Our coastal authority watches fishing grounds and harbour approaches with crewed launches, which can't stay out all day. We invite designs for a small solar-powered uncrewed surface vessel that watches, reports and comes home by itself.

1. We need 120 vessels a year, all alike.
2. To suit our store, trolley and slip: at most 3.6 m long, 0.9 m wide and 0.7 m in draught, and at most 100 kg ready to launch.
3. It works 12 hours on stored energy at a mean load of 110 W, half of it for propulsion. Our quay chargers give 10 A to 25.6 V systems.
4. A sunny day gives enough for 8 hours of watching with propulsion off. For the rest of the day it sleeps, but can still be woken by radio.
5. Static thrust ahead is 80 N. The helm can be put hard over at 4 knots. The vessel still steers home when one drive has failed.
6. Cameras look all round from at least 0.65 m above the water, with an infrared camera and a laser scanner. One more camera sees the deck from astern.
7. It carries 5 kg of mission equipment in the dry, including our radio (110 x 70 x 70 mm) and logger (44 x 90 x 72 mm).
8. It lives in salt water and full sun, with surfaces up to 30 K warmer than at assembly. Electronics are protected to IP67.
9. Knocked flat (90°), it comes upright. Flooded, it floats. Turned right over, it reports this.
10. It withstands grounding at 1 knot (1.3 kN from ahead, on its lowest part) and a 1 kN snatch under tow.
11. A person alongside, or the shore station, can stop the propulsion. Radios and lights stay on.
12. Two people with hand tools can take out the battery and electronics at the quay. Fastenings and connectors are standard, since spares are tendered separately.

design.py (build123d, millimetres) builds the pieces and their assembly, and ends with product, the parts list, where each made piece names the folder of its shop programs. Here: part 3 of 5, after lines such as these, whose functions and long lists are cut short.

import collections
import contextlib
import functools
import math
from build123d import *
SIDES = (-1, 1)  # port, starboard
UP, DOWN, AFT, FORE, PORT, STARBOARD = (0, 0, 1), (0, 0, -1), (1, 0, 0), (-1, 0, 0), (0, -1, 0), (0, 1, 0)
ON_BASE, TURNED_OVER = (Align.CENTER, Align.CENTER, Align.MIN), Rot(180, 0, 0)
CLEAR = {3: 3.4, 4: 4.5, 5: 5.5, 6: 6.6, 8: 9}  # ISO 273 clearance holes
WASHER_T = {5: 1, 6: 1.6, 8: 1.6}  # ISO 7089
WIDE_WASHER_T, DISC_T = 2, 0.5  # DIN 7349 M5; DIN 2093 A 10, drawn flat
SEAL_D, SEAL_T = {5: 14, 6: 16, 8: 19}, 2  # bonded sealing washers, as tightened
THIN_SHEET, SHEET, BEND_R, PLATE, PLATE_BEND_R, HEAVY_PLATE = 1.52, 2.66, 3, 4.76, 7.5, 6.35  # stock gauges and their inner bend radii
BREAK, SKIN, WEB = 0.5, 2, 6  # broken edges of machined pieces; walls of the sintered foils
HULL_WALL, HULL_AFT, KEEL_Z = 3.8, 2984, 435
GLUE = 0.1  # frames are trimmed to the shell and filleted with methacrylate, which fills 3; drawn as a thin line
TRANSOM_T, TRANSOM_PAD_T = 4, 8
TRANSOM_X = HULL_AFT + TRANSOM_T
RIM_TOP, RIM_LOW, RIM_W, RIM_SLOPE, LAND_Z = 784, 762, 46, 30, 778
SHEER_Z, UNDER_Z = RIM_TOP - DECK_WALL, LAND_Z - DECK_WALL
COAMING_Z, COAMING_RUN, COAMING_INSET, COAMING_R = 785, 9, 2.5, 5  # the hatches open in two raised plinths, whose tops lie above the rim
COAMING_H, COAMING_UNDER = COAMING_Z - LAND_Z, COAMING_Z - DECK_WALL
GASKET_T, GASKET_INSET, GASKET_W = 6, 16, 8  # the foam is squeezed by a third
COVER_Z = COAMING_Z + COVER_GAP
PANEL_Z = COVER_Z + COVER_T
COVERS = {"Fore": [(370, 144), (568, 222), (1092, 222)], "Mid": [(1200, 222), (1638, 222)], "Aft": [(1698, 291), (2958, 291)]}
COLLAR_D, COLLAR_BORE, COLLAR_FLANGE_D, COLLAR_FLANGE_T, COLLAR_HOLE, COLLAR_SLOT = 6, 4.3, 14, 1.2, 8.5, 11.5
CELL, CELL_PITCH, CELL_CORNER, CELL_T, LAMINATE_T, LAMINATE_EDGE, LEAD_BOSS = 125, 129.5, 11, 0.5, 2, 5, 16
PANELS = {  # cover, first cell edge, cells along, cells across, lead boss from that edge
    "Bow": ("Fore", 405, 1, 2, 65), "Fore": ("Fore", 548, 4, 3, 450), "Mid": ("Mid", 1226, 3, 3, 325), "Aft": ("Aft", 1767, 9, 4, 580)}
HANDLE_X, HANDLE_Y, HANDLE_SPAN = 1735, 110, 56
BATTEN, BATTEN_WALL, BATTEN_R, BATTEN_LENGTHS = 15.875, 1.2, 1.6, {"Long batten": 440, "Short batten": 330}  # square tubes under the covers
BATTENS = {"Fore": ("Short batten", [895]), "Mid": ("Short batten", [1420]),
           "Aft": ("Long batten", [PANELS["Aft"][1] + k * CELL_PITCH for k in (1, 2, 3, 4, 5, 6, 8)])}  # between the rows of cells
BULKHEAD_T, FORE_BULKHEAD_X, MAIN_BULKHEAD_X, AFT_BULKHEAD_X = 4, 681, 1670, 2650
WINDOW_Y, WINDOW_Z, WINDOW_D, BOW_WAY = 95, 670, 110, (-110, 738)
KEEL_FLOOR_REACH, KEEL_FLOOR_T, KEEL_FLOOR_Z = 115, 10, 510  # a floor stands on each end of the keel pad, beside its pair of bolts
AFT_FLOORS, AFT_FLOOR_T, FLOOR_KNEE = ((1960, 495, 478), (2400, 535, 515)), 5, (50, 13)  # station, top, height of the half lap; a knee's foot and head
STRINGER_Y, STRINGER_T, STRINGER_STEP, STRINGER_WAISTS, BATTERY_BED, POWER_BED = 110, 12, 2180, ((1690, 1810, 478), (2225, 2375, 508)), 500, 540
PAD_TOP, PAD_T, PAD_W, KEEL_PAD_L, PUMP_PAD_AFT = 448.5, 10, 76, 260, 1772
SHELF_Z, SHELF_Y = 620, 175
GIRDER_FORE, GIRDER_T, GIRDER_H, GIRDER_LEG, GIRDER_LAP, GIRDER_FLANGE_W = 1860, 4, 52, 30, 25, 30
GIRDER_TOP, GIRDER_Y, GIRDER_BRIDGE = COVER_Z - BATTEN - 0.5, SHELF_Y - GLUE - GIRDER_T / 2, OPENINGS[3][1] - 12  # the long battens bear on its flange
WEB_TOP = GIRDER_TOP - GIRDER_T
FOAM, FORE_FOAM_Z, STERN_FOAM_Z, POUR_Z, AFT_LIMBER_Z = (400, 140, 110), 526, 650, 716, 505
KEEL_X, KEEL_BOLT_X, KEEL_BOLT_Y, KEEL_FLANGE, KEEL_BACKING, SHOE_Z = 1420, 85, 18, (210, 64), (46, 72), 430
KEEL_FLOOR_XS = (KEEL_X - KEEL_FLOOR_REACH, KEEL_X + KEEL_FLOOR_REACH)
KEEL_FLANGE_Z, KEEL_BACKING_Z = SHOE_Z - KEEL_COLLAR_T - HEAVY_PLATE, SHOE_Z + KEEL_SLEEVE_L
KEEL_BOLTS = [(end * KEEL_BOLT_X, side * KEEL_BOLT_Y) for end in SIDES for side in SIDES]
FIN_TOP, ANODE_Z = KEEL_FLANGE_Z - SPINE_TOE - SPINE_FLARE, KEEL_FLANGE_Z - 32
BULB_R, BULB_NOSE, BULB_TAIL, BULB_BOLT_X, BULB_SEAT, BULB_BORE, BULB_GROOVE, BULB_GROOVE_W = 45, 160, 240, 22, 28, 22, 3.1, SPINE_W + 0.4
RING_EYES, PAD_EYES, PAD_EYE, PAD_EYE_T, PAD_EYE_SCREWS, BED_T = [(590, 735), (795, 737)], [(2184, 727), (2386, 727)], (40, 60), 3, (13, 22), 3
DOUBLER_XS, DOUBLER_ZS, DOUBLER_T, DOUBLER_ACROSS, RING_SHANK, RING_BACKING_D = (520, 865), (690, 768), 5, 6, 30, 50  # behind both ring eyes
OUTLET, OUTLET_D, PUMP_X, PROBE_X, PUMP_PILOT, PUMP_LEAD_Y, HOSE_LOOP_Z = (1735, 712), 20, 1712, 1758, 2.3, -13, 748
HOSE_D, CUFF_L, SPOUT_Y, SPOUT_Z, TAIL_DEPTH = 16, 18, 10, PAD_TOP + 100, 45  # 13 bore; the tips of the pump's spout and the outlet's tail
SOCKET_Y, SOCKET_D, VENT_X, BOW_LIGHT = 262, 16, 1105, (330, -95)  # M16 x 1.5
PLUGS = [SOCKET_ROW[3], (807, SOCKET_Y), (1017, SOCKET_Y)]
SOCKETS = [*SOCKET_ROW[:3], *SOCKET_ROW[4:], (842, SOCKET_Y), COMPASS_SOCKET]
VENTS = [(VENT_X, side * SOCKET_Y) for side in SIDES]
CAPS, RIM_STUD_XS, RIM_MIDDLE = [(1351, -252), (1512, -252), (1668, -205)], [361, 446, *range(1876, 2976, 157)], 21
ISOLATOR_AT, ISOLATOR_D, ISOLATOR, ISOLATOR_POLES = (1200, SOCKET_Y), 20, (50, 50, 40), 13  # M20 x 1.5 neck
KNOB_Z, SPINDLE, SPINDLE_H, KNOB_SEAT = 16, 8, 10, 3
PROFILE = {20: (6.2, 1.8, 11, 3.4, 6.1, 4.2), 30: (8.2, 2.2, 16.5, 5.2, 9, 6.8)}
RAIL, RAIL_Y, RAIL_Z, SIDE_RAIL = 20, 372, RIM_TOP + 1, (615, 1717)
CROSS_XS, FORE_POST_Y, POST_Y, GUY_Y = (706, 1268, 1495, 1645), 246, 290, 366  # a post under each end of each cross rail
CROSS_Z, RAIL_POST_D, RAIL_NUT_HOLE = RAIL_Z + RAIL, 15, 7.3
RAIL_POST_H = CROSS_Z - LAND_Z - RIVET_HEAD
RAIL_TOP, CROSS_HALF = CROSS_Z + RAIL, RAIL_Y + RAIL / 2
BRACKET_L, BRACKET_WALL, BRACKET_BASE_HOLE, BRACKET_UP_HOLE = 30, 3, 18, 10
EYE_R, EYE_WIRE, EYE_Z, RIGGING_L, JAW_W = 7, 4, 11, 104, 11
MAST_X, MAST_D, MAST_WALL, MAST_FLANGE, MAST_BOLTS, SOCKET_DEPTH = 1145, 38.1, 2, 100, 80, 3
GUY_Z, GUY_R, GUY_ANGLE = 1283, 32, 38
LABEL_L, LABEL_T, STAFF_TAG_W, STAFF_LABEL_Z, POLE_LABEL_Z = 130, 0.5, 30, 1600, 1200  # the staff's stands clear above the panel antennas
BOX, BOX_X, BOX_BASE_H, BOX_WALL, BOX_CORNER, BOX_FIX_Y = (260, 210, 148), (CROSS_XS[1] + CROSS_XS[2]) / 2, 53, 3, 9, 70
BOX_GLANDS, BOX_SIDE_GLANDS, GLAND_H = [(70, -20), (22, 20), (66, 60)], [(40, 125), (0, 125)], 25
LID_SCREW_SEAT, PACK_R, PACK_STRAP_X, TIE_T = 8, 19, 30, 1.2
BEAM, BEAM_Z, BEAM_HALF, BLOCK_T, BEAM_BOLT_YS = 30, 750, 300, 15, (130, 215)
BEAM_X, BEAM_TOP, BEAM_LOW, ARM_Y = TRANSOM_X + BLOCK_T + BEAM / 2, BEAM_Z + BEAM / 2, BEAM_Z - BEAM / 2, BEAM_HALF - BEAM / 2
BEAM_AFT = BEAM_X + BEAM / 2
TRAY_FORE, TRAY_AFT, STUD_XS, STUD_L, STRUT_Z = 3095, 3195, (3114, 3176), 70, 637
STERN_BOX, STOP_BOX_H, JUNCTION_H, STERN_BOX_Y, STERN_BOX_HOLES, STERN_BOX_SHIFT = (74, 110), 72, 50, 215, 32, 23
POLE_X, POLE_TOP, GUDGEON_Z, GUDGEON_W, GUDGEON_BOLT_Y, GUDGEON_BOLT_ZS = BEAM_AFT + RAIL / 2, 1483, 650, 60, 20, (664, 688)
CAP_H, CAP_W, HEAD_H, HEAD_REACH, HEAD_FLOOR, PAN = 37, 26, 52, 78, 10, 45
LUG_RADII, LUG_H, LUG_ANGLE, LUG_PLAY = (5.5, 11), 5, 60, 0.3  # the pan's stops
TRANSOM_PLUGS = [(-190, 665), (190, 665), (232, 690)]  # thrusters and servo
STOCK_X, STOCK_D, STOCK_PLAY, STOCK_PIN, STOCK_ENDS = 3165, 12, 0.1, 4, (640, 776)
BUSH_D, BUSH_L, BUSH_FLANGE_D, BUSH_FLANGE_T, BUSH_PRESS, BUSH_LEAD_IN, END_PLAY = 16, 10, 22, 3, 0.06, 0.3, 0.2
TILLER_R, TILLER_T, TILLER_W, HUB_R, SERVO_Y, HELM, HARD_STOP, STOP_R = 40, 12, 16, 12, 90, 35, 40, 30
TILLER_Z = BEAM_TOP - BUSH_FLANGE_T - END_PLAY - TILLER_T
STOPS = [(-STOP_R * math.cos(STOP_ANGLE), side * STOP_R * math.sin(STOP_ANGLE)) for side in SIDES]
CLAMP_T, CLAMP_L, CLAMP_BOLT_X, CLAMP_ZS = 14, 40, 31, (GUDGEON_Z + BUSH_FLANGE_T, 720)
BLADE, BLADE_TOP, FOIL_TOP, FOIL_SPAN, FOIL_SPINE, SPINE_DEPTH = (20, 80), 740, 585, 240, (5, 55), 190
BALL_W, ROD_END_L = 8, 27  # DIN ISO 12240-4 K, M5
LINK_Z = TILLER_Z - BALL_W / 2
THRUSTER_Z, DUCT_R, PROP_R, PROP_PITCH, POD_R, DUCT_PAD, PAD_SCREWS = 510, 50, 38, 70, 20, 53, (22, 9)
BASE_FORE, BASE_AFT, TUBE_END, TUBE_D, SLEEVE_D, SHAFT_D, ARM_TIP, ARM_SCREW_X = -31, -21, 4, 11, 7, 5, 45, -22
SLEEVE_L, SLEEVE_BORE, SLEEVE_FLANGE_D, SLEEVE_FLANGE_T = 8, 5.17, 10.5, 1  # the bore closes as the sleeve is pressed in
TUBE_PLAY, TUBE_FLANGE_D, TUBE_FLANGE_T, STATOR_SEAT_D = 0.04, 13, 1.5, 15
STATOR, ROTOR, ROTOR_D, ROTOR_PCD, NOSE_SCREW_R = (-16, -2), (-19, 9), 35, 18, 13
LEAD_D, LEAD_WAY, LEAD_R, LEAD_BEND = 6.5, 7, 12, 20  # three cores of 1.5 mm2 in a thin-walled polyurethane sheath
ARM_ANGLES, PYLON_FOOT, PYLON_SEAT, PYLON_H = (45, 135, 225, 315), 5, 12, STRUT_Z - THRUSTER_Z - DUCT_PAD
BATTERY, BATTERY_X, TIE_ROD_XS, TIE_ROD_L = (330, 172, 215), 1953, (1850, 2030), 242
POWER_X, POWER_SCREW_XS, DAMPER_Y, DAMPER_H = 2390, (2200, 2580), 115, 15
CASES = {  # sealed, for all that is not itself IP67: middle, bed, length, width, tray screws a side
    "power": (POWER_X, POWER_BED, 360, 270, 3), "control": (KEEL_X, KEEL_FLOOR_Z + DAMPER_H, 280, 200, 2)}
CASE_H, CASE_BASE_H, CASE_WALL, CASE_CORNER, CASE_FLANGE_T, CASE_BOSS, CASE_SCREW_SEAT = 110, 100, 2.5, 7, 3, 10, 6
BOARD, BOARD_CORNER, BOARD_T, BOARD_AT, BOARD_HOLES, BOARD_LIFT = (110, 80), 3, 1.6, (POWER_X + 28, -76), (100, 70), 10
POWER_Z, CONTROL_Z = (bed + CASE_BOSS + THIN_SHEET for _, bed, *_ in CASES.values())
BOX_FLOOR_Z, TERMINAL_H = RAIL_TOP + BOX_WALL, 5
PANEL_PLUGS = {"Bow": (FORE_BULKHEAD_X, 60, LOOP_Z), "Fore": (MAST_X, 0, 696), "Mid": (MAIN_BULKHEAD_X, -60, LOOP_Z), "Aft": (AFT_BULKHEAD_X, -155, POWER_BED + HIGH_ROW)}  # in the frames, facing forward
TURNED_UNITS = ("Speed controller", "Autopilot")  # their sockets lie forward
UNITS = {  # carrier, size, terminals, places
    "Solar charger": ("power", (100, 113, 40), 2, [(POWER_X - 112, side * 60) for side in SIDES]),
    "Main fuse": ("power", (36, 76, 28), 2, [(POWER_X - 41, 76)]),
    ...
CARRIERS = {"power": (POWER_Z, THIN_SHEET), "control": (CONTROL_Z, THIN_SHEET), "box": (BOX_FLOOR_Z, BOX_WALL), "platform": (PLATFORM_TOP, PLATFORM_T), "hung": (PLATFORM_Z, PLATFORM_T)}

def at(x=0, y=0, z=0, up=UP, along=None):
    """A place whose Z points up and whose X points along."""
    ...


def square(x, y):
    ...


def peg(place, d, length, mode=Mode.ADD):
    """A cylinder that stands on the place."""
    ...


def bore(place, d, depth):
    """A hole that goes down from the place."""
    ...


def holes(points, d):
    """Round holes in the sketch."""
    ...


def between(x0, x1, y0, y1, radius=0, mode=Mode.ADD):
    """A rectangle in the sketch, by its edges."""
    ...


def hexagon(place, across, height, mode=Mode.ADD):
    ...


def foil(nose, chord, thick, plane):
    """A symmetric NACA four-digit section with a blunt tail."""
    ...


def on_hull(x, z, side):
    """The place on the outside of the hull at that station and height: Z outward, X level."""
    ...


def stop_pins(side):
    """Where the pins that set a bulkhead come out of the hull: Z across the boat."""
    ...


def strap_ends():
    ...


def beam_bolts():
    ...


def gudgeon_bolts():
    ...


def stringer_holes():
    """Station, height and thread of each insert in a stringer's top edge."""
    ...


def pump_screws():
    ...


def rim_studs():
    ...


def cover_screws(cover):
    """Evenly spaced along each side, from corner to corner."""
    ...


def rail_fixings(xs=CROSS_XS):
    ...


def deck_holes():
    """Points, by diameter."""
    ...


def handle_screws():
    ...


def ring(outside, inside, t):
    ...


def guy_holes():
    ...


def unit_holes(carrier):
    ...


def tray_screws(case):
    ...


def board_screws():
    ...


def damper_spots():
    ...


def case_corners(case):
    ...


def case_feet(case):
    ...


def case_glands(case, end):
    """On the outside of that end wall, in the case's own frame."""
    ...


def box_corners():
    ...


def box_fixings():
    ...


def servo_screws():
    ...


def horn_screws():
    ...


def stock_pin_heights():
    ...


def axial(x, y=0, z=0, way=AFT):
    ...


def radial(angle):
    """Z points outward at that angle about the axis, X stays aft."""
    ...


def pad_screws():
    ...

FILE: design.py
def make_nozzle():
    with BuildPart() as nozzle:
        with BuildSketch():
            with BuildLine():
                Spline((32, 40), (10, PROP_R + 1), (-10, PROP_R + 1.2), (-26, 41.5), (-33, 46), (-28, DUCT_R - 0.5), (-15, DUCT_R), (10, 47), (32, 42))
                Line((32, 42), (32, 40))
            make_face()
            with BuildLine():  # the tail cone
                Polyline((52, 0), (48, 0), (38, 11), (22, 17), (14, 17), (14, POD_R), (22, POD_R))
                Spline((22, POD_R), (40, 13), (52, 0), tangents=[(1, 0), (0.4, -1)])
            make_face()
        revolve(axis=Axis.X)
        for angle in ARM_ANGLES:
            extrude(foil(18, 12, 2.4, Plane(radial(angle)).offset(POD_R - 2)), amount=PROP_R - POD_R + 5, dir=Plane(radial(angle)).z_dir)
        with BuildSketch(Plane.XY.offset(41.5)):
            RectangleRounded(2 * PAD_SCREWS[0] + 10, 2 * PAD_SCREWS[1] + 10, 5)
        extrude(amount=DUCT_PAD - 41.5)
        for x, y in pad_screws():
            bore(at(x, y, DUCT_PAD), 4, 7)  # M3 insert
        for angle in ARM_ANGLES:
            with Locations(radial(angle) * Pos(ARM_SCREW_X + 6.2, 0, ARM_TIP + 0.1)):  # pocket for an arm's tip
                Box(20, 7.4, 10, align=(Align.MAX, Align.CENTER, Align.MAX), mode=Mode.SUBTRACT)
            bore(radial(angle) * Pos(ARM_SCREW_X, 0, DUCT_R + 1), 3.2, 8)
            bore(radial(angle) * Pos(ARM_SCREW_X, 0, DUCT_R + 1), 6.2, 3)
    return nozzle.part


def make_stator_base():
    with BuildPart() as base:
        peg(axial(BASE_FORE), 2 * POD_R, BASE_AFT - BASE_FORE)
        peg(axial(BASE_AFT), STATOR_SEAT_D, STATOR[0] - BASE_AFT)
        for angle in ARM_ANGLES:
            plane = Plane(radial(angle))
            loft([foil(BASE_FORE + 0.3, 9.4, 4.5, plane.offset(POD_R - 2)), foil(ARM_SCREW_X - 5.5, 11, 5.5, plane.offset(PROP_R + 0.5))])
            with Locations(radial(angle) * Pos(ARM_SCREW_X, 0, ARM_TIP)):
                Box(12, 7, ARM_TIP - PROP_R, align=(Align.CENTER, Align.CENTER, Align.MAX))
            bore(radial(angle) * Pos(ARM_SCREW_X, 0, ARM_TIP), 2.3, 8)
        bore(axial(STATOR[0]), TUBE_D, STATOR[0] - BASE_FORE)
        bore(axial(BASE_FORE, way=FORE), TUBE_FLANGE_D + 0.6, TUBE_FLANGE_T)
        bore(axial(BASE_AFT, 0, LEAD_R), LEAD_WAY, BASE_AFT - BASE_FORE)
        for side in SIDES:
            bore(axial(BASE_FORE, side * NOSE_SCREW_R, 0, FORE), 2.3, 9)
    return base.part


def make_nose_cone():
    with BuildPart() as cone:
        with BuildSketch():
            with BuildLine():
                Polyline((-42, 0), (-12, 0), (-12, 6.5), (0, 6.5), (0, POD_R), (-10, POD_R))
                Spline((-10, POD_R), (-32, 13), (-42, 0), tangents=[(-1, 0), (0, -1)])
            make_face()
        revolve(axis=Axis.X)
        with BuildSketch(Plane.XZ):  # the motor's lead turns up in this slot
            between(-LEAD_BEND - 6, 12, LEAD_R - LEAD_WAY / 2 - 0.1, 2 * POD_R, 11)
        extrude(amount=LEAD_WAY / 2 + 0.1, both=True, mode=Mode.SUBTRACT)
        for side in SIDES:
            bore(axial(0, side * NOSE_SCREW_R), 3.2, 6)
            bore(axial(-6, side * NOSE_SCREW_R), 6.4, 36)
    return cone.part


def tube_length():
    return TUBE_END - BASE_FORE - TUBE_FLANGE_T


def make_bearing_tube():
    """Its outside centres the stator, and its bore the rotor's sleeves. Its flange bears on Z = 0."""
    with BuildPart() as tube:
        peg(at(up=DOWN), TUBE_D - TUBE_PLAY, tube_length())
        chamfer(tube.edges().group_by(Axis.Z)[0], BREAK)
        peg(at(), TUBE_FLANGE_D, TUBE_FLANGE_T)
        bore(at(z=TUBE_FLANGE_T), SLEEVE_D, TUBE_END - BASE_FORE)
        chamfer([edge for edge in tube.edges().filter_by(GeomType.CIRCLE) if abs(edge.radius - SLEEVE_D / 2) < 0.01], BUSH_LEAD_IN)
    return tube.part


def make_sleeve():
    """Its flange bears on Z = 0."""
    with BuildPart() as sleeve:
        peg(at(up=DOWN), SLEEVE_D + BUSH_PRESS, SLEEVE_L)
        chamfer(sleeve.edges().group_by(Axis.Z)[0], BREAK)
        peg(at(), SLEEVE_FLANGE_D, SLEEVE_FLANGE_T)
        bore(at(z=SLEEVE_FLANGE_T), SLEEVE_BORE, SLEEVE_L + SLEEVE_FLANGE_T)
    return sleeve.part


def make_motor_stator():
    with BuildPart() as stator:
        with BuildSketch(Plane.YZ.offset(STATOR[0])):
            Circle(14.2)
            with PolarLocations(14.2, 9, 10 + 20):
                Rectangle(3, 1.6, mode=Mode.SUBTRACT)
            Circle(TUBE_D / 2, mode=Mode.SUBTRACT)
        extrude(amount=STATOR[1] - STATOR[0])
    return stator.part


def rotor_screws():
    return [(side * ROTOR_PCD / 2, 0) for side in SIDES]


def make_motor_rotor():
    with BuildPart() as rotor:
        peg(axial(ROTOR[0]), ROTOR_D, ROTOR[1] - ROTOR[0])
        bore(axial(TUBE_END + SLEEVE_FLANGE_T + END_PLAY), ROTOR_D - 3, 30)
        with BuildSketch(Plane.YZ.offset(STATOR[0])):  # twelve magnets
            with PolarLocations(15.5, 12):
                Rectangle(2, 6)
        extrude(amount=STATOR[1] - STATOR[0])
        peg(axial(BASE_FORE - 9), SHAFT_D, ROTOR[1] - BASE_FORE + 9)
        with Locations((BASE_FORE - 9, 0, 2)):  # flat for the collar's screw
            Box(7.5, SHAFT_D, 1, align=(Align.MIN, Align.CENTER, Align.MIN), mode=Mode.SUBTRACT)
        for y, z in rotor_screws():
            bore(axial(ROTOR[1], y, z), 3, 5)
    return rotor.part


def make_shaft_collar():
    """DIN 705 A 5."""
    with BuildPart() as collar:
        peg(axial(0, way=FORE), 10, 6)
        bore(axial(0), SHAFT_D + 0.02, 6)
        bore(at(-3, 0, 5), 3, 4)
    return collar.part


@functools.cache
def make_port_propeller():
    with BuildPart() as prop:
        for angle in (0, 120, 240):
            for r, chord, thick in ((14, 24, 3.2), (26, 30, 2.6), (33, 29, 2), (PROP_R + 0.5, 18, 1.6)):
                with BuildSketch(Plane(radial(angle)).offset(r)), Locations((-2, 0)):
                    Ellipse(chord / 2, thick / 2, rotation=90 - math.degrees(math.atan(PROP_PITCH / (2 * math.pi * r))))
            loft()
            if not angle:
                peg(axial(ROTOR[0]), 2 * POD_R, ROTOR[1] + 3 - ROTOR[0])
        peg(axial(-30), 2 * PROP_R, 60, Mode.INTERSECT)
        bore(axial(ROTOR[1]), ROTOR_D + 0.3, 30)
        for y, z in rotor_screws():
            bore(axial(ROTOR[1] + 3, y, z), CLEAR[3], 3)
    return prop.part


def make_starboard_propeller():
    with BuildPart() as prop:
        mirror(make_port_propeller(), about=Plane.XZ)
    return prop.part


def make_pylon():
    with BuildPart() as pylon:
        with BuildSketch():
            RectangleRounded(2 * PAD_SCREWS[0] + 10, BEAM, 5)
            holes(pad_screws(), CLEAR[3])
        extrude(amount=PYLON_FOOT)
        with BuildSketch():
            RectangleRounded(BEAM, BEAM, 8)
        extrude(amount=PYLON_H)
        with Locations(*((0, side * (BEAM / 2 - 3), PYLON_H) for side in SIDES)):  # keys in the strut's slots
            Box(PROFILE[BEAM][0] - 0.4, 5, 5, align=ON_BASE)
        bore(at(z=PYLON_H), CLEAR[8], PYLON_H)
        bore(at(z=PYLON_H - PYLON_SEAT), 17, PYLON_H)
    return pylon.part


# ---------------------------------------------------------------- stern camera

def lugs(play, angle):
    """Two opposite sectors of a ring."""
    inner, outer = LUG_RADII[0] - play, LUG_RADII[1] + play
    with BuildSketch() as sectors:
        with PolarLocations(0, 2):
            Polygon((0, 0), *(Vector(2 * outer, 0).rotate(Axis.Z, k * angle / 2) for k in (-1, 0, 1)), align=None)
        Circle(outer, mode=Mode.INTERSECT)
        Circle(inner, mode=Mode.SUBTRACT)
    return sectors.sketch


def make_pole_cap():
    """The pole's top lies on Z = 0."""
    with BuildPart() as cap:
        with BuildSketch(Plane.XY.offset(-12)):
            RectangleRounded(CAP_W, CAP_W, 3)
        extrude(amount=CAP_H + 12)
        with BuildSketch():
            RectangleRounded(RAIL + 0.4, RAIL + 0.4, 1)
        extrude(amount=-12, mode=Mode.SUBTRACT)
        extrude(lugs(0, LUG_ANGLE).moved(Pos(0, 0, CAP_H)), amount=LUG_H, dir=UP)
        bore(at(z=CAP_H), CLEAR[5], CAP_H)
    return cap.part


def make_camera_arm():
    with BuildPart() as arm:
        peg(at(), CAP_W, HEAD_H)
        with BuildSketch(Plane.YZ):
            between(-10, 10, HEAD_H - 22, HEAD_H - 1, 4)
        extrude(amount=-HEAD_REACH)
        extrude(lugs(LUG_PLAY, LUG_ANGLE + 2 * PAN), amount=LUG_H + 0.5, dir=UP, mode=Mode.SUBTRACT)  # the grooves' ends stop the pan
        bore(at(z=HEAD_H), CLEAR[5], HEAD_H)
        bore(at(z=HEAD_H), 11, HEAD_H - HEAD_FLOOR)
        bore(at(CAP_W, 0, HEAD_H - 12, AFT), CLEAR[5], CAP_W + HEAD_REACH)
        bore(at(CAP_W, 0, HEAD_H - 12, AFT), 10, CAP_W + HEAD_REACH - 10)
    return arm.part


def make_stern_camera():
    """It hangs by an M5 hole at the origin, and looks toward -X."""
    with BuildPart() as camera:
        with Locations((0, 0, 12)):
            Box(36, 26, 98, align=(Align.MAX, Align.CENTER, Align.MAX))
        fillet(camera.edges().filter_by(Axis.Y), 5)
        peg(at(-36, 0, -4, FORE), 22, 4)
        bore(at(-40, 0, -4, FORE), 16, 1.5)
        bore(at(up=AFT), 5, 9)
    return camera.part


def make_pole_label():
    """A sleeve round the pole and the camera's lead."""
    length, width = RAIL + GLUE, RAIL + 6 + GLUE
    with BuildPart() as label:
        with BuildSketch():
            RectangleRounded(length + 2 * LABEL_T, width + 2 * LABEL_T, 1.3 + LABEL_T)
            RectangleRounded(length, width, 1.3, mode=Mode.SUBTRACT)
        extrude(amount=LABEL_L)
    return label.part


def make_marker():
    with BuildPart() as marker:
        Box(38, 14, 21, align=(Align.MAX, Align.CENTER, Align.MIN))
        fillet(marker.edges().filter_by(Axis.X), 2)
    return marker.part


# ---------------------------------------------------------------- standard fasteners

CAP_HEADS = {3: (5.5, 3, 2.5), 4: (7, 4, 3), 5: (8.5, 5, 4), 6: (10, 6, 5), 8: (13, 8, 6)}  # diameter, height, key
BUTTON_HEADS = {3: (5.7, 1.65, 2), 4: (7.6, 2.2, 2.5), 5: (9.5, 2.75, 3)}
PAN_HEADS = {2.9: (5.5, 2.4)}
NUTS = {4: (7, 3.2, 5), 5: (8, 4.7, 6.2), 6: (10, 5.2, 7), 8: (13, 6.8, 9.2)}  # flats, height, height with the insert
WASHERS = {5: (10, 5.3), 6: (12, 6.4), 8: (16, 8.4)}


@functools.cache
def fastener(code):
    """A standard part by its name, such as ISO4762 M4x12."""
    kind, size = code.split()
    d, length = (*(float(n) for n in size.lstrip("M").split("x")), 0)[:2]
    with BuildPart() as part:
        if kind in ("ISO4762", "ISO7380", "TAPPING", "ISO4026", "ROD"):
            peg(at(up=DOWN), d, length)
        if kind == "ISO4762":
            head, high, key = CAP_HEADS[d]
            peg(at(), head, high)
            chamfer(part.edges().group_by(Axis.Z)[-1], high / 10)
            hexagon(at(z=high), key, -0.55 * high, Mode.SUBTRACT)
        elif kind == "ISO7380":
            head, high, key = BUTTON_HEADS[d]
            with BuildSketch(Plane.XZ):
                with BuildLine():
                    Polyline((0.26 * head, high), (0, high), (0, 0), (head / 2, 0), (head / 2, 0.15 * high))
                    RadiusArc((head / 2, 0.15 * high), (0.26 * head, high), -0.6 * head)
                make_face()
            revolve()
            hexagon(at(z=high), key, -0.6 * high, Mode.SUBTRACT)
        elif kind == "TAPPING":
            head, high = PAN_HEADS[d]
            chamfer(part.edges().group_by(Axis.Z)[0], 0.38 * d)
            peg(at(), head, high)
            fillet(part.edges().group_by(Axis.Z)[-1], 0.45 * high)
            with Locations((0, 0, high)), PolarLocations(0, 2, angular_range=180):
                Box(head / 2, 0.7, high, mode=Mode.SUBTRACT)
        elif kind == "ISO4026":
            hexagon(at(), d / 2, -0.4 * length, Mode.SUBTRACT)
        elif kind in ("ISO10511", "ISO4032", "ISO4035"):
            flats, high, locked = NUTS[d]
            hexagon(at(), flats, d / 2 if kind == "ISO4035" else high)
            if kind == "ISO10511":
                peg(at(), 0.93 * flats, locked)
            bore(at(z=locked), d, locked)
        elif kind == "ISO2338":
            peg(at(), d, length)
            chamfer(part.edges().filter_by(GeomType.CIRCLE), d / 10)
        elif kind == "ISO7089":
            add(ring(*WASHERS[d], WASHER_T[d]))
        elif kind == "INSERT":
            peg(at(up=DOWN), d + 1, length)
            bore(at(), d, length)
    return part.part


# ---------------------------------------------------------------- where each copy goes, in the order of assembly

PLACES, BODIES, JOINS, STEPS = collections.defaultdict(list), collections.defaultdict(list), [], [[]]


def copy_of(piece, place, body):
    PLACES[piece].append(place)
    name = f"{piece}-{len(PLACES[piece])}"
    if body:
        BODIES[body].append(name)
    return name


def put(piece, places, way=None, travel=30, body=None, **words):
    """Adds copies. They come from the way given, or else each along its own Z."""
    batches, names = {}, []
    for place in places if isinstance(places, list) else [places]:
        names.append(copy_of(piece, place, body))
        batches.setdefault(tuple(round(v, 5) for v in way or Plane(place).z_dir), []).append(names[-1])
    STEPS[-1] += [{"put": batch, **(words or {"from": heading, "travel": travel})} for heading, batch in batches.items()]
    return names


def put_unit(parts, way, travel):
    """The parts of one bought unit, in one step: piece, place and body of each."""
    names = [copy_of(*part) for part in parts]
    STEPS[-1].append({"put": names, "from": way, "travel": travel})
    return names


@contextlib.contextmanager
def aside(group, way, travel):
    """What is put within is built on the bench first."""
    STEPS.append([])
    yield
    steps = STEPS.pop()
    STEPS[-1] += [{"group": group, "steps": steps}, {"put": ["@" + group], "from": way, "travel": travel}]


def join(kind, these, *those):
    JOINS.extend([a, b, kind] for a in these for group in those for b in group)


def spots(points, z, up=UP, x=0):
    return [at(x + px, py, z, up) for px, py in points]


def across(x, t=0):
    """The place of a flat piece that stands across the boat."""
    return at(x - t / 2, up=AFT)


def unit_places(name):
    carrier, _, _, points = UNITS[name]
    return [at(x, y, CARRIERS[carrier][0], DOWN if carrier == "hung" else UP, FORE if name in TURNED_UNITS else AFT) for x, y in points]


def fit_units(carrier):
    z, t = CARRIERS[carrier]
    for name in (name for name in UNITS if UNITS[name][0] == carrier):
        put(name, unit_places(name), travel=90)
    put("Button screw M3x8", spots(unit_holes(carrier), z + t, UP) if carrier == "hung" else spots(unit_holes(carrier), z - t, DOWN))


def fit_brackets(sites, base_screw, up_screw, travel=40):
    for site in sites:
        put("Corner bracket", site, travel=travel)
    put(up_screw, [site * at(BRACKET_WALL, 0, BRACKET_UP_HOLE, AFT) for site in sites])
    put(base_screw, [site * Pos(BRACKET_BASE_HOLE, 0, BRACKET_WALL) for site in sites])


def base_nut(site):
    return site * Pos(BRACKET_BASE_HOLE, 0)


def up_nut(site, slot=STARBOARD):
    return site * at(0, 0, BRACKET_UP_HOLE, AFT, slot)


def build_hull():
    starboard = put("Starboard hull", at(), UP, 400)
    straps = [put(name, at(), PORT, 60) for name in strap_ends()]  # they guide the port half onto the seam
    port = put("Port hull", at(), PORT, 400)
    join("glue", port, starboard)
    shell = port + starboard
    join("glue", shell, *straps, put("Stem fillet", at(), in_place="poured"))
    pad = put("Transom pad", across(HULL_AFT - TRANSOM_PAD_T), UP, 260)
    transom = put("Transom", across(HULL_AFT))
    join("glue", pad + transom, shell)
    join("glue", pad + put("Transom block", [at(TRANSOM_X, side * sum(BEAM_BOLT_YS) / 2, BEAM_Z, AFT) for side in SIDES]), transom)
    keel_pad = put("Keel pad", at(KEEL_X, 0, PAD_TOP), UP, 400)
    shoe = put("Keel shoe", at(KEEL_X, 0, SHOE_Z), DOWN)
    join("glue", keel_pad + put("Pump pad", at(PUMP_X, 0, PAD_TOP), UP, 400) + shoe, shell)
    sleeves = put("Keel sleeve", spots(KEEL_BOLTS, SHOE_Z, DOWN, KEEL_X))
    join("glue", sleeves, shoe)
    for end, pair in zip(SIDES, (sleeves[:2], sleeves[2:])):
        join("glue", put("Keel bedding", at(KEEL_X + end * KEEL_BOLT_X, 0, PAD_TOP), in_place="poured"), keel_pad, pair)
    doublers = []
    for side, name, half in zip(SIDES, ("Port doubler", "Starboard doubler"), shell):
        doublers += put(name, at(), (0, -side, 0), 150)
        join("glue", doublers[-1:], [half])
        join("press", put("Knurled pin", [place * Pos(0, 0, -1) for place in stop_pins(side)]), [half])  # the sheer's paste seals them later
    frames = {"Fore bulkhead": put("Fore bulkhead", across(FORE_BULKHEAD_X, BULKHEAD_T), path=[[200, 0, 0], [0, 0, 400]])}  # it slides forward over the doublers
    join("glue", frames["Fore bulkhead"], doublers)
    frames |= {name: put(name, across(x, t), UP, 400) for name, x, t in (
        ("Mast frame", MAST_X, BULKHEAD_T), ("Main bulkhead", MAIN_BULKHEAD_X, BULKHEAD_T), ("Aft bulkhead", AFT_BULKHEAD_X, BULKHEAD_T),
        ("Battery floor", AFT_FLOORS[0][0], AFT_FLOOR_T), ("Tray floor", AFT_FLOORS[1][0], AFT_FLOOR_T))}
    for name, x in zip(("Fore keel floor", "Aft keel floor"), KEEL_FLOOR_XS):
        with aside(name.lower(), UP, 400):
            frames[name] = put(name, across(x, KEEL_FLOOR_T))
            join("press", put("Insert M4x8", [at(x, side * DAMPER_Y, KEEL_FLOOR_Z) for side in SIDES]), frames[name])  # all inserts are knurled and melted in
    join("glue", sum(frames.values(), []), shell)
    join("glue", keel_pad, frames["Fore keel floor"], frames["Aft keel floor"])
    for side, half in zip(SIDES, shell):
        with aside(f"stringer {side}", UP, 400):
            stringer = put("Stringer", at(0, side * STRINGER_Y + STRINGER_T / 2, 0, PORT))
            for x, z, d in stringer_holes():
                join("press", put(f"Insert M{d}x{2 * d}", at(x, side * STRINGER_Y, z)), stringer)
        join("glue", stringer, [half], frames["Battery floor"], frames["Tray floor"])
        girder = put("Hatch girder", at(0, side * GIRDER_Y + GIRDER_T / 2, 0, PORT), UP, 200)
        join("glue", girder, frames["Battery floor"], frames["Tray floor"], frames["Aft bulkhead"])
    return shell + transom + [frames[name][0] for name in ("Fore bulkhead", "Mast frame", "Main bulkhead", "Aft bulkhead")]


def fit_keel():
    with aside("keel", DOWN, 60):
        plate = put("Keel flange", at(KEEL_X, 0, KEEL_FLANGE_Z))
        spine = put("Keel spine", at(KEEL_X, HEAVY_PLATE / 2, 0, PORT), DOWN)
        join("weld", spine, plate)  # TIG, plug weld in the slot, fillets along the spine's whole head
        join("glue", put("Keel fairing", at(KEEL_X), DOWN, 440), spine)
        for side in SIDES:
            put("Ballast half", at(KEEL_X, side * (HEAVY_PLATE / 2 - BULB_GROOVE), BULB_R, (0, side, 0)), travel=60)
        seat = BULB_SEAT + HEAVY_PLATE / 2 - BULB_GROOVE
        put("Cap screw M8x70", [at(KEEL_X + end * BULB_BOLT_X, -seat, BULB_R, PORT) for end in SIDES], travel=100)
        put("Lock nut M8", [at(KEEL_X + end * BULB_BOLT_X, seat, BULB_R, STARBOARD) for end in SIDES])
        anode = at(KEEL_X, HEAVY_PLATE / 2, ANODE_Z, STARBOARD)
        put("Anode", anode)
        put("Cap screw M6x16", anode * Pos(0, 0, 10))
        put("Keel gasket", at(KEEL_X, 0, KEEL_FLANGE_Z + HEAVY_PLATE))
    put("Sealing washer M8", spots(KEEL_BOLTS, KEEL_FLANGE_Z, DOWN, KEEL_X))
    for x, y in KEEL_BOLTS:  # each is brought in from its side, above the bulb
        put("Cap screw M8x50", at(KEEL_X + x, y, KEEL_FLANGE_Z - SEAL_T, DOWN), path=[[0, 0, -60], [0, math.copysign(450, y), 0]])
    put("Keel backing", [at(KEEL_X + end * KEEL_BOLT_X, 0, KEEL_BACKING_Z) for end in SIDES])
    put("Washer M8", spots(KEEL_BOLTS, KEEL_BACKING_Z + SHEET, x=KEEL_X))
    put("Lock nut M8", spots(KEEL_BOLTS, KEEL_BACKING_Z + SHEET + WASHER_T[8], x=KEEL_X))


def fit_through_hull(place, fitting, bed, bite, depth, inner_bed=None):
    """A fitting between two rubber beds; gives the place behind the inner one, which lies at that depth."""
    put(bed, place * Pos(0, 0, -bite))
    put(fitting, place * Pos(0, 0, BED_T - bite), travel=60)
    put(inner_bed or bed, place * TURNED_OVER * Pos(0, 0, depth), travel=50)
    return place * TURNED_OVER * Pos(0, 0, depth + BED_T)


def fit_hull_fittings():
    bite = 0.9  # of a pad eye's rubber bed on the hull's curve
    for side in SIDES:
        for eye in RING_EYES:
            inside = fit_through_hull(on_hull(*eye, side), "Ring eye", "Ring bed", 0.5, HULL_WALL + DOUBLER_T - 0.2, "Backing bed")
            put("Ring backing", inside)
            put("Lock nut M8", inside * Pos(0, 0, SHEET))
        for eye in PAD_EYES:
            inside = fit_through_hull(on_hull(*eye, side), "Pad eye", "Eye bed", bite, HULL_WALL + 0.3)
            heads = [on_hull(*eye, side) * Pos(x, y, BED_T - bite + PAD_EYE_T) for x, y in square(*PAD_EYE_SCREWS)]
            put("Eye backing", inside)
            put("Sealing washer M5", heads)
            put("Button screw M5x25", [head * Pos(0, 0, SEAL_T) for head in heads])
            put("Lock nut M5", [inside * Pos(x, y, SHEET) for x, y in square(*PAD_EYE_SCREWS)])
    put("Lock nut M20", fit_through_hull(on_hull(*OUTLET, 1), "Bilge outlet", "Outlet bed", 0.6, HULL_WALL - 0.2), travel=50)
    put("Transom plug", [at(TRANSOM_X, y, z, AFT) for y, z in TRANSOM_PLUGS])
    put("Lock nut M16", [at(HULL_AFT, y, z, FORE) for y, z in TRANSOM_PLUGS])


def fit_thruster(side):
    """Builds one thruster and screws it under its pylon."""
    axis, body = at(BEAM_X, side * ARM_Y, THRUSTER_Z), ("port propeller", "starboard propeller")[side > 0]
    with aside(f"thruster {side}", DOWN, 40):
        nozzle = put("Nozzle", axis)
        join("press", put("Insert M3x5", [axis * Pos(x, y, DUCT_PAD) for x, y in pad_screws()]), nozzle)
        with aside(f"motor pod {side}", FORE, 70):
            base = put("Stator base", axis)
            tube = put("Bearing tube", axis * axial(BASE_FORE + TUBE_FLANGE_T, way=FORE), travel=45)
            join("press", put("Sleeve bearing", [axis * axial(BASE_FORE, way=FORE), axis * axial(TUBE_END)]), tube)  # rotor and collar keep them in
            join("glue", tube, base, put("Motor stator", axis, AFT, 40))
            put("Motor rotor", axis, AFT, 60, body)
            collar = axis * Pos(BASE_FORE - SLEEVE_FLANGE_T - END_PLAY, 0)
            put("Shaft collar", collar, FORE, 20, body)
            put("Set screw M3x3", collar * Pos(-3, 0, 5), travel=12, body=body)
            put(body.capitalize(), axis, AFT, 40, body)
            put("Button screw M3x6", [axis * axial(ROTOR[1] + 3, y, z) for y, z in rotor_screws()], body=body)
            put("Nose cone", axis * Pos(BASE_FORE, 0), FORE)
            put("Tapping screw 2.9x13", [axis * axial(BASE_FORE - 6, end * NOSE_SCREW_R, 0, FORE) for end in SIDES], travel=50)
        put("Tapping screw 2.9x9.5", [axis * radial(angle) * Pos(ARM_SCREW_X, 0, DUCT_R - 2) for angle in ARM_ANGLES])
    put("Cap screw M3x10", [axis * Pos(x, y, DUCT_PAD + PYLON_FOOT) for x, y in pad_screws()])


def fit_stern_frame():
    knees = {side: at(BEAM_AFT, side * ARM_Y, BEAM_LOW, DOWN) for side in SIDES}
    corners = {side: at(BEAM_AFT, side * (ARM_Y - BEAM / 2), BEAM_Z, AFT, (0, -side, 0)) for side in SIDES}
    pole_sites = [at(BEAM_AFT, side * RAIL / 2, BEAM_Z, AFT, (0, side, 0)) for side in SIDES]
    with aside("stern frame", AFT, 120):
        beam = put("Stern beam", at(BEAM_X, -BEAM_HALF, BEAM_Z, STARBOARD))
        put("T-nut 30", [base_nut(site) for site in (*corners.values(), *pole_sites)], PORT, 2 * BEAM_HALF)
        join("press", put("End cap", [at(BEAM_X, side * BEAM_HALF, BEAM_Z, (0, side, 0)) for side in SIDES]), beam)
        for side in SIDES:
            with aside(f"strut {side}", DOWN, 40):
                put("Strut", at(BEAM_X, side * ARM_Y, STRUT_Z))
                put("T-nut 30", up_nut(knees[side], UP), UP, 40)
                put("Pylon", at(BEAM_X, side * ARM_Y, STRUT_Z - PYLON_H), DOWN)
                put("Washer M8", at(BEAM_X, side * ARM_Y, STRUT_Z - PYLON_SEAT, DOWN), travel=PYLON_H)
                put("Cap screw M8x30", at(BEAM_X, side * ARM_Y, STRUT_Z - PYLON_SEAT - WASHER_T[8], DOWN), travel=PYLON_H + 30)
                fit_thruster(side)
            put("Washer M8", at(BEAM_X, side * ARM_Y, BEAM_TOP))
            put("Cap screw M8x50", at(BEAM_X, side * ARM_Y, BEAM_TOP + WASHER_T[8]), travel=60)
            with aside(f"arm {side}", AFT, 40):
                put("Stern arm", at(BEAM_AFT, side * ARM_Y, BEAM_Z, AFT))
                put("T-nut 30", [base_nut(knees[side]), up_nut(corners[side], UP), *(at(x, side * ARM_Y, BEAM_TOP) for x in STUD_XS)], AFT, 180)
            fit_brackets([knees[side], corners[side]], "Button screw M5x10", "Button screw M5x10")
        put("Box riser", at(BEAM_X, -STERN_BOX_Y - STERN_BOX[1] / 2, BEAM_TOP + BEAM / 2, STARBOARD), UP, 40)
        button = at(BEAM_X + STERN_BOX_SHIFT, -STERN_BOX_Y, BEAM_TOP + BEAM + STOP_BOX_H)
        put_unit([("Stop box", at(BEAM_X, -STERN_BOX_Y, BEAM_TOP + BEAM), None), ("Stop collar", button, None), ("Stop button", button, None)], UP, 40)
        put("Junction box", at(BEAM_X, STERN_BOX_Y, BEAM_TOP))
        for side, screw in zip(SIDES, ("Cap screw M5x70", "Cap screw M5x40")):
            feet = [(BEAM_X, side * STERN_BOX_Y + end * STERN_BOX_HOLES) for end in SIDES]
            put("Wide washer M5", spots(feet, BEAM_LOW, DOWN))
            put(screw, spots(feet, BEAM_LOW - WIDE_WASHER_T, DOWN), travel=80)
    put("Gudgeon", at(STOCK_X, 0, GUDGEON_Z), AFT)
    for d, screw, bolts in ((8, "Cap screw M8x75", beam_bolts()), (6, "Cap screw M6x25", gudgeon_bolts())):  # from inside, so that the seals lie under the heads
        put(f"Sealing washer M{d}", [at(HULL_AFT - TRANSOM_PAD_T, y, z, FORE) for y, z in bolts])
        put(screw, [at(HULL_AFT - TRANSOM_PAD_T - SEAL_T, y, z, FORE) for y, z in bolts], travel=80)
    put("Washer M8", [at(BEAM_AFT, y, z, AFT) for y, z in beam_bolts()])
    put("Lock nut M8", [at(BEAM_AFT + WASHER_T[8], y, z, AFT) for y, z in beam_bolts()])
    put("Lock nut M6", [at(TRANSOM_X + SHEET, y, z, AFT) for y, z in gudgeon_bolts()])
    with aside("pole", UP, 140):
        put("Stern pole", at(POLE_X, 0, GUDGEON_Z))
        put("T-nut 20", [up_nut(site) for site in pole_sites], DOWN, 120)
    put("Cap screw M5x16", at(POLE_X, 0, GUDGEON_Z - SHEET, DOWN), travel=60)
    fit_brackets(pole_sites, "Button screw M5x10", "Button screw M5x8")


def fit_steering():
    deck, servo = BEAM_TOP + SHEET, at(STOCK_X, SERVO_Y, BEAM_TOP + SHEET)
    with aside("stern tray", UP, 60):
        plate = put("Stern tray", at(STOCK_X, 0, BEAM_TOP))
        join("press", put("Stock bush", at(STOCK_X, 0, BEAM_TOP, DOWN)), plate)  # tiller and lower clamp keep the bushes in
        put("Cap screw M6x12", spots(STOPS, BEAM_TOP, DOWN, STOCK_X))
        put("Lock nut M6", spots(STOPS, deck, UP, STOCK_X))
        put_unit([("Servo case", servo, None), ("Servo output", servo, "horn")], UP, 40)
        put("Cap screw M4x10", [at(STOCK_X + x, SERVO_Y + y, BEAM_TOP, DOWN) for x, y in servo_screws()])
        put("Servo horn", at(STOCK_X, SERVO_Y, TILLER_Z), DOWN, 30, "horn")
        put("Cap screw M3x12", [at(STOCK_X + x, SERVO_Y + y, TILLER_Z, DOWN) for x, y in horn_screws()], body="horn")
    studs = [(x, side * ARM_Y) for x in STUD_XS for side in SIDES]
    put("Stud M5x70", spots(studs, BEAM_TOP - 8 + STUD_L))
    put("Lock nut M5", spots(studs, deck), travel=STUD_L)
    join("press", put("Stock bush", at(STOCK_X, 0, GUDGEON_Z)), ["Gudgeon-1"])
    put("Tiller", at(STOCK_X, 0, TILLER_Z), DOWN, 30, "rudder")
    with aside("blade", AFT, 60):
        plate = put("Rudder plate", at(STOCK_X, HEAVY_PLATE / 2, FOIL_TOP, PORT), body="rudder")
        join("glue", put("Rudder foil", at(STOCK_X, 0, FOIL_TOP), DOWN, SPINE_DEPTH + 10, "rudder"), plate)
        put("Rudder clamp", [at(STOCK_X, 0, z) for z in CLAMP_ZS], FORE, 40, "rudder")
        put("Cap screw M5x35", [at(STOCK_X + CLAMP_BOLT_X, -HUB_R, z + CLAMP_T / 2, PORT) for z in CLAMP_ZS], travel=45, body="rudder")
        put("Lock nut M5", [at(STOCK_X + CLAMP_BOLT_X, HUB_R, z + CLAMP_T / 2, STARBOARD) for z in CLAMP_ZS], body="rudder")
    put("Rudder stock", at(STOCK_X, 0, STOCK_ENDS[0]), UP, 150, "rudder")
    pins = put("Spring pin", [at(STOCK_X, -HUB_R, z, PORT) for z in stock_pin_heights()], body="rudder")
    for pin, hub in zip(pins, ("Rudder clamp-1", "Rudder clamp-2", "Tiller-1")):
        join("press", [pin], [hub], ["Rudder stock-1"])
    ends = {"rudder": at(STOCK_X - TILLER_R, 0, LINK_Z, UP, STARBOARD), "horn": at(STOCK_X - TILLER_R, SERVO_Y, LINK_Z, UP, PORT)}
    with aside("link", DOWN, 40):
        put("Link rod M5x55", at(STOCK_X - TILLER_R, (SERVO_Y + 55) / 2, LINK_Z, STARBOARD), body="link")
        for body, end in ends.items():
            away = tuple(-Plane(end).x_dir)
            put("Thin nut M5", end * at(ROD_END_L, 0, 0, AFT), away, body="link")
            put_unit([("Rod end", end, "link"), ("Rod end ball", end, body)], away, 30)
    for body, end in ends.items():
        put("Cap screw M5x16", end * at(z=-BALL_W / 2, up=DOWN), body=body)


def fit_stern_camera():
    top = at(POLE_X, 0, POLE_TOP)
    join("glue", put("Pole label", at(POLE_X, 3, POLE_LABEL_Z), UP, POLE_TOP - POLE_LABEL_Z), ["Stern pole-1"])
    cap = put("Pole cap", top)
    join("glue", put("Marker", top * Pos(-CAP_W / 2, 0, -10), FORE), cap)
    put("Camera arm", top * Pos(0, 0, CAP_H), body="stern camera")
    seat = top * Pos(0, 0, CAP_H + HEAD_FLOOR)
    put("Washer M5", seat, travel=60)
    for k in range(2):  # nested, they press with 650 N: 1.5 N m of friction against 0.3 at 2 g
        put("Disc spring", seat * Pos(0, 0, WASHER_T[5] + k * DISC_T), travel=60)
    put("Cap screw M5x60", seat * Pos(0, 0, WASHER_T[5] + 2 * DISC_T), travel=110)
    put("Stern camera", top * Pos(-HEAD_REACH, 0, CAP_H + HEAD_H - 12), FORE, body="stern camera")
    put("Cap screw M5x16", top * at(10 - HEAD_REACH, 0, CAP_H + HEAD_H - 12, AFT), travel=130, body="stern camera")
    join("tie", put("Pole tie", at(POLE_X, 3, POLE_TOP - 40), in_place="tied"), ["Stern pole-1"])

def case_place(case):
    return at(CASES[case][0], 0, CASES[case][1])


def fit_board():
    put("Spacer M3x10", spots(board_screws(), POWER_Z))
    put("Button screw M3x6", spots(board_screws(), POWER_Z - THIN_SHEET, DOWN))
    put("Power board", at(*BOARD_AT, POWER_Z + BOARD_LIFT))
    put("Button screw M3x6", spots(board_screws(), POWER_Z + BOARD_LIFT + BOARD_T))


def fit_case(case, foot_screw):
    """It is wired and tested on the bench."""
    place, title = case_place(case), case.title()
    with aside(f"{case} case", UP, 280):
        put(f"{title} case", place)
        glands = [place * gland for end in (FORE, AFT) for gland in case_glands(case, end)]
        put("Cable gland", glands)
        put("Lock nut M16", [gland * TURNED_OVER * Pos(0, 0, CASE_WALL) for gland in glands], travel=15)
        with aside(f"{case} tray", UP, CASE_H):
            put(f"{title} tray", place * Pos(0, 0, CASE_BOSS))
            if case == "power":
                fit_board()
            fit_units(case)
        put("Button screw M4x8", [place * Pos(x, y, CASE_BOSS + THIN_SHEET) for x, y in tray_screws(case)], travel=CASE_H)
        put(f"{title} lid", place)
        put("Button screw M4x16", [place * Pos(x, y, CASE_BASE_H + CASE_SCREW_SEAT) for x, y in case_corners(case)])
    put(foot_screw, [place * Pos(x, y, CASE_FLANGE_T) for x, y in case_feet(case)], travel=CASE_H + 10)


def fit_inside():
    put("Bilge pump", at(PUMP_X, 0, PAD_TOP), UP, 400)
    put("Leak probe", at(PROBE_X, 0, PAD_TOP), UP, 400)
    put("Tapping screw 2.9x9.5", spots(pump_screws(), PAD_TOP + 3, x=PUMP_X))
    for tip, spout in ((at(PUMP_X, SPOUT_Y, SPOUT_Z), "Bilge pump-1"), (on_hull(*OUTLET, 1) * TURNED_OVER * Pos(0, 0, TAIL_DEPTH), "Bilge outlet-1")):
        cuff = put("Hose cuff", tip * Pos(0, 0, -CUFF_L))
        join("press", cuff, [spout])
        join("clamp", put("Hose clip", tip * Pos(0, 0, -CUFF_L / 2)), cuff)
    rods = [(x, side * STRINGER_Y) for x in TIE_ROD_XS for side in SIDES]
    put("Battery tray", at(BATTERY_X, 0, BATTERY_BED), UP, 300)
    put("Tie rod M5x242", spots(rods, BATTERY_BED - 10 + TIE_ROD_L))
    put("Nut M5", spots(rods, BATTERY_BED + SHEET), travel=TIE_ROD_L)
    put("Battery", at(BATTERY_X, 0, BATTERY_BED + SHEET), UP, 300)
    put("Battery bar", [at(x, 0, BATTERY_BED + SHEET + BATTERY[2]) for x in TIE_ROD_XS])
    put("Lock nut M5", spots(rods, BATTERY_BED + SHEET + BATTERY[2] + PLATE))
    fit_case("power", "Cap screw M4x10")
    put("Damper", spots(damper_spots(), KEEL_FLOOR_Z))
    fit_case("control", "Button screw M4x8")
    for piece, points in (("Panel plug", PANEL_PLUGS.values()), ("Cable gland", [(FORE_BULKHEAD_X, *BOW_WAY)])):
        put(piece, [at(x - BULKHEAD_T / 2, y, z, FORE) for x, y, z in points])
        put("Lock nut M16", [at(x + BULKHEAD_T / 2, y, z, AFT) for x, y, z in points])


def fit_buoyancy():
    length, width, height = FOAM
    reach = (length + BULKHEAD_T) / 2
    wings = lambda x: [at(x, side * (SHELF_Y + height / 2), SHELF_Z + width / 2, STARBOARD) for side in SIDES]
    join("glue", put("Bow foam", at(), in_place="poured"), ["Port hull-1", "Starboard hull-1", "Fore bulkhead-1"])
    for bearer, places in (
            ("Fore bulkhead-1", [at(FORE_BULKHEAD_X + reach, k * (height + GLUE), FORE_FOAM_Z + width / 2, STARBOARD) for k in (-1, 0, 1)]),
            ("Main bulkhead-1", wings(MAIN_BULKHEAD_X - reach)), ("Battery floor-1", wings(AFT_FLOORS[0][0] + (length + AFT_FLOOR_T) / 2)),
            ("Aft bulkhead-1", [at(AFT_BULKHEAD_X + (width + BULKHEAD_T) / 2, 0, STERN_FOAM_Z + height / 2, UP, STARBOARD)])):
        for place in places:
            join("glue", put("Buoyancy block", place, UP, 280), [bearer])
    for side, web in zip(SIDES, ("Hatch girder-1", "Hatch girder-2")):
        join("glue", put("Girder flange", at(GIRDER_FORE, side * GIRDER_Y, WEB_TOP)), [web, "Battery floor-1", "Tray floor-1"])


def fit_deck(bearers):
    corners = [at(x, y, UNDER_Z - SHEET, UP, way) for end, way in ((CROSS_XS[0], FORE), (CROSS_XS[-1], AFT)) for x, y in rail_fixings([end])]
    with aside("deck", UP, 60):
        deck = put("Deck", at())
        join("glue", put("Mast backing", at(MAST_X, 0, COAMING_UNDER - HEAVY_PLATE), DOWN), deck)
        knees = put("Rail knee", corners, DOWN)
        join("glue", deck, knees, put("Rail backing", spots(rail_fixings(CROSS_XS[1:-1]), UNDER_Z - SHEET), DOWN))
        join("crimp", put("Rivet nut M4", spots(deck_holes()[6], COAMING_Z)) + put("Rivet nut M5", spots(rail_fixings(), LAND_Z)), deck)
        join("glue", deck, put("Blanking cap", spots(CAPS, LAND_Z)), put("Rim stud", spots(rim_studs(), RIM_TOP + GLUE)))
        for piece, points in (("Deck plug", PLUGS), ("Deck socket", SOCKETS), ("Vent", VENTS), ("Bow light", [BOW_LIGHT])):
            put(piece, spots(points, LAND_Z))
            put("Lock nut M16", spots(points, UNDER_Z, DOWN))
        put("Coaxial jack", spots(deck_holes()[6.5], LAND_Z))
        put("Jack nut", spots(deck_holes()[6.5], UNDER_Z, DOWN))
        put("Isolator", at(*ISOLATOR_AT, UNDER_Z), DOWN, 40)
        put("Lock nut M20", at(*ISOLATOR_AT, LAND_Z))
        put("Isolator knob", at(*ISOLATOR_AT, UNDER_Z + KNOB_Z))
        put("Button screw M4x10", at(*ISOLATOR_AT, UNDER_Z + KNOB_Z + SPINDLE_H + KNOB_SEAT))
    join("glue", deck, bearers)
    for place, knee in zip(corners, knees):  # gunned in through the hatches, once the deck is down
        join("glue", put("Knee bond", place, in_place="poured"), [knee, "Fore bulkhead-1" if place.position.X < MAST_X else "Main bulkhead-1"])
    join("glue", put("Sheer fillet", at(), in_place="poured"), deck, ["Port hull-1", "Starboard hull-1"])
    for cover in COVERS:
        with aside(f"{cover.lower()} cover", UP, 40):
            lid = put(f"{cover} cover", at(z=COVER_Z))
            if cover == "Aft":
                join("glue", put("Cover handle", [at(HANDLE_X, side * HANDLE_Y, PANEL_Z) for side in SIDES]), lid)  # bedded in sealant
                put("Button screw M4x10", spots(handle_screws(), COVER_Z, DOWN))
            join("glue", put(f"{cover} gasket", at(z=COVER_Z - GASKET_T), DOWN), lid)
            batten, xs = BATTENS[cover]
            join("glue", put(batten, [at(x, -BATTEN_LENGTHS[batten] / 2, COVER_Z - BATTEN / 2, STARBOARD) for x in xs], DOWN), lid)  # in elastic adhesive
            for panel, (on, x, *_) in PANELS.items():
                if on == cover:
                    unit = put_unit([(f"{panel} panel", at(x, 0, PANEL_Z), None), (f"{panel} cells", at(x, 0, PANEL_Z + LAMINATE_T), None)], UP, 30)
                    join("glue", unit[:1], unit[1:], lid)  # in elastic adhesive; the cells come laminated in the panel
        put("Cover collar", spots(cover_screws(cover), PANEL_Z))
        put("Button screw M4x20", spots(cover_screws(cover), PANEL_Z + COLLAR_FLANGE_T))


def fit_rails():
    corners = {(x, side): [at(x + end * RAIL / 2, side * RAIL_Y, CROSS_Z, UP, (end, 0, 0)) for end in SIDES] for x in CROSS_XS for side in SIDES}
    put("Rail post", spots(rail_fixings(), CROSS_Z - RAIL_POST_H))
    with aside("rail frame", UP, 60):
        for side in SIDES:
            with aside(f"side rail {side}", UP, 40):
                put("Side rail", at(SIDE_RAIL[0], side * RAIL_Y, RAIL_Z + RAIL / 2, AFT))
                put("T-nut 20", [base_nut(site) for x in CROSS_XS for site in corners[x, side]], AFT, SIDE_RAIL[1] - SIDE_RAIL[0])
        for x in CROSS_XS:
            sites, top = corners[x, -1] + corners[x, 1], BOX_FIX_Y if x in CROSS_XS[1:3] else GUY_Y
            with aside(f"cross rail {x}", UP, 40):
                put("Fore rail" if x == CROSS_XS[0] else "Cross rail", at(x, -CROSS_HALF, CROSS_Z + RAIL / 2, STARBOARD))
                put("T-nut 20", [*map(up_nut, sites), *(at(x, side * top, RAIL_TOP, UP, STARBOARD) for side in SIDES)], PORT, 2 * CROSS_HALF + 10)
            fit_brackets(sites, "Button screw M5x8", "Button screw M5x8")
    put("Washer M5", spots(rail_fixings(), RAIL_TOP))
    put("Cap screw M5x65", spots(rail_fixings(), RAIL_TOP + WASHER_T[5]), travel=70)


def fit_midship_box():
    box = at(BOX_X, 0, RAIL_TOP)
    with aside("midship box", UP, 40):
        put("Box base", box)
        fit_units("box")
        x, y = UNITS["Payload pack"][3][0]
        straps = [at(x + end * PACK_STRAP_X, y, BOX_FLOOR_Z + UNITS["Payload pack"][1][2] / 2, AFT, PORT) for end in SIDES]
        join("tie", put("Pack tie", straps, in_place="tied"), ["Payload pack-1"])
    put("Sealing washer M5", spots(box_fixings(), BOX_FLOOR_Z, x=BOX_X), travel=70)
    put("Button screw M5x10", spots(box_fixings(), BOX_FLOOR_Z + SEAL_T, x=BOX_X), travel=70)
    with aside("box cover", UP, 60):
        put("Box cover", box)
        glands = [*(box * Pos(x, y, BOX[2]) for x, y in BOX_GLANDS), *(box * at(-BOX[0] / 2, y, z, FORE) for y, z in BOX_SIDE_GLANDS)]
        put("Cable gland", glands)
        put("Lock nut M16", [gland * TURNED_OVER * Pos(0, 0, BOX_WALL) for gland in glands], travel=15)
    put("Button screw M4x16", spots(box_corners(), RAIL_TOP + BOX_BASE_H + LID_SCREW_SEAT, x=BOX_X), travel=115)


def guys():
    """For each guy: its eye bolt's place, its rigging screw's place, and its hole on the mast."""
    for hx, hy in guy_holes():
        foot, top = Vector(CROSS_XS[0 if hx < 0 else -1], math.copysign(GUY_Y, hy), RAIL_TOP), Vector(MAST_X + hx, hy, GUY_Z)
        centre = foot + Vector(0, 0, EYE_Z)
        way = (top - centre).normalized()
        bolt = at(*foot, UP, (way.X, way.Y, 0))
        pin = centre + way * (EYE_R - EYE_WIRE / 2 - 2.02)  # an M4 pin bears inside the ring
        yield bolt, Plane(origin=pin, z_dir=way, x_dir=Plane(bolt).y_dir.cross(way)).location, top
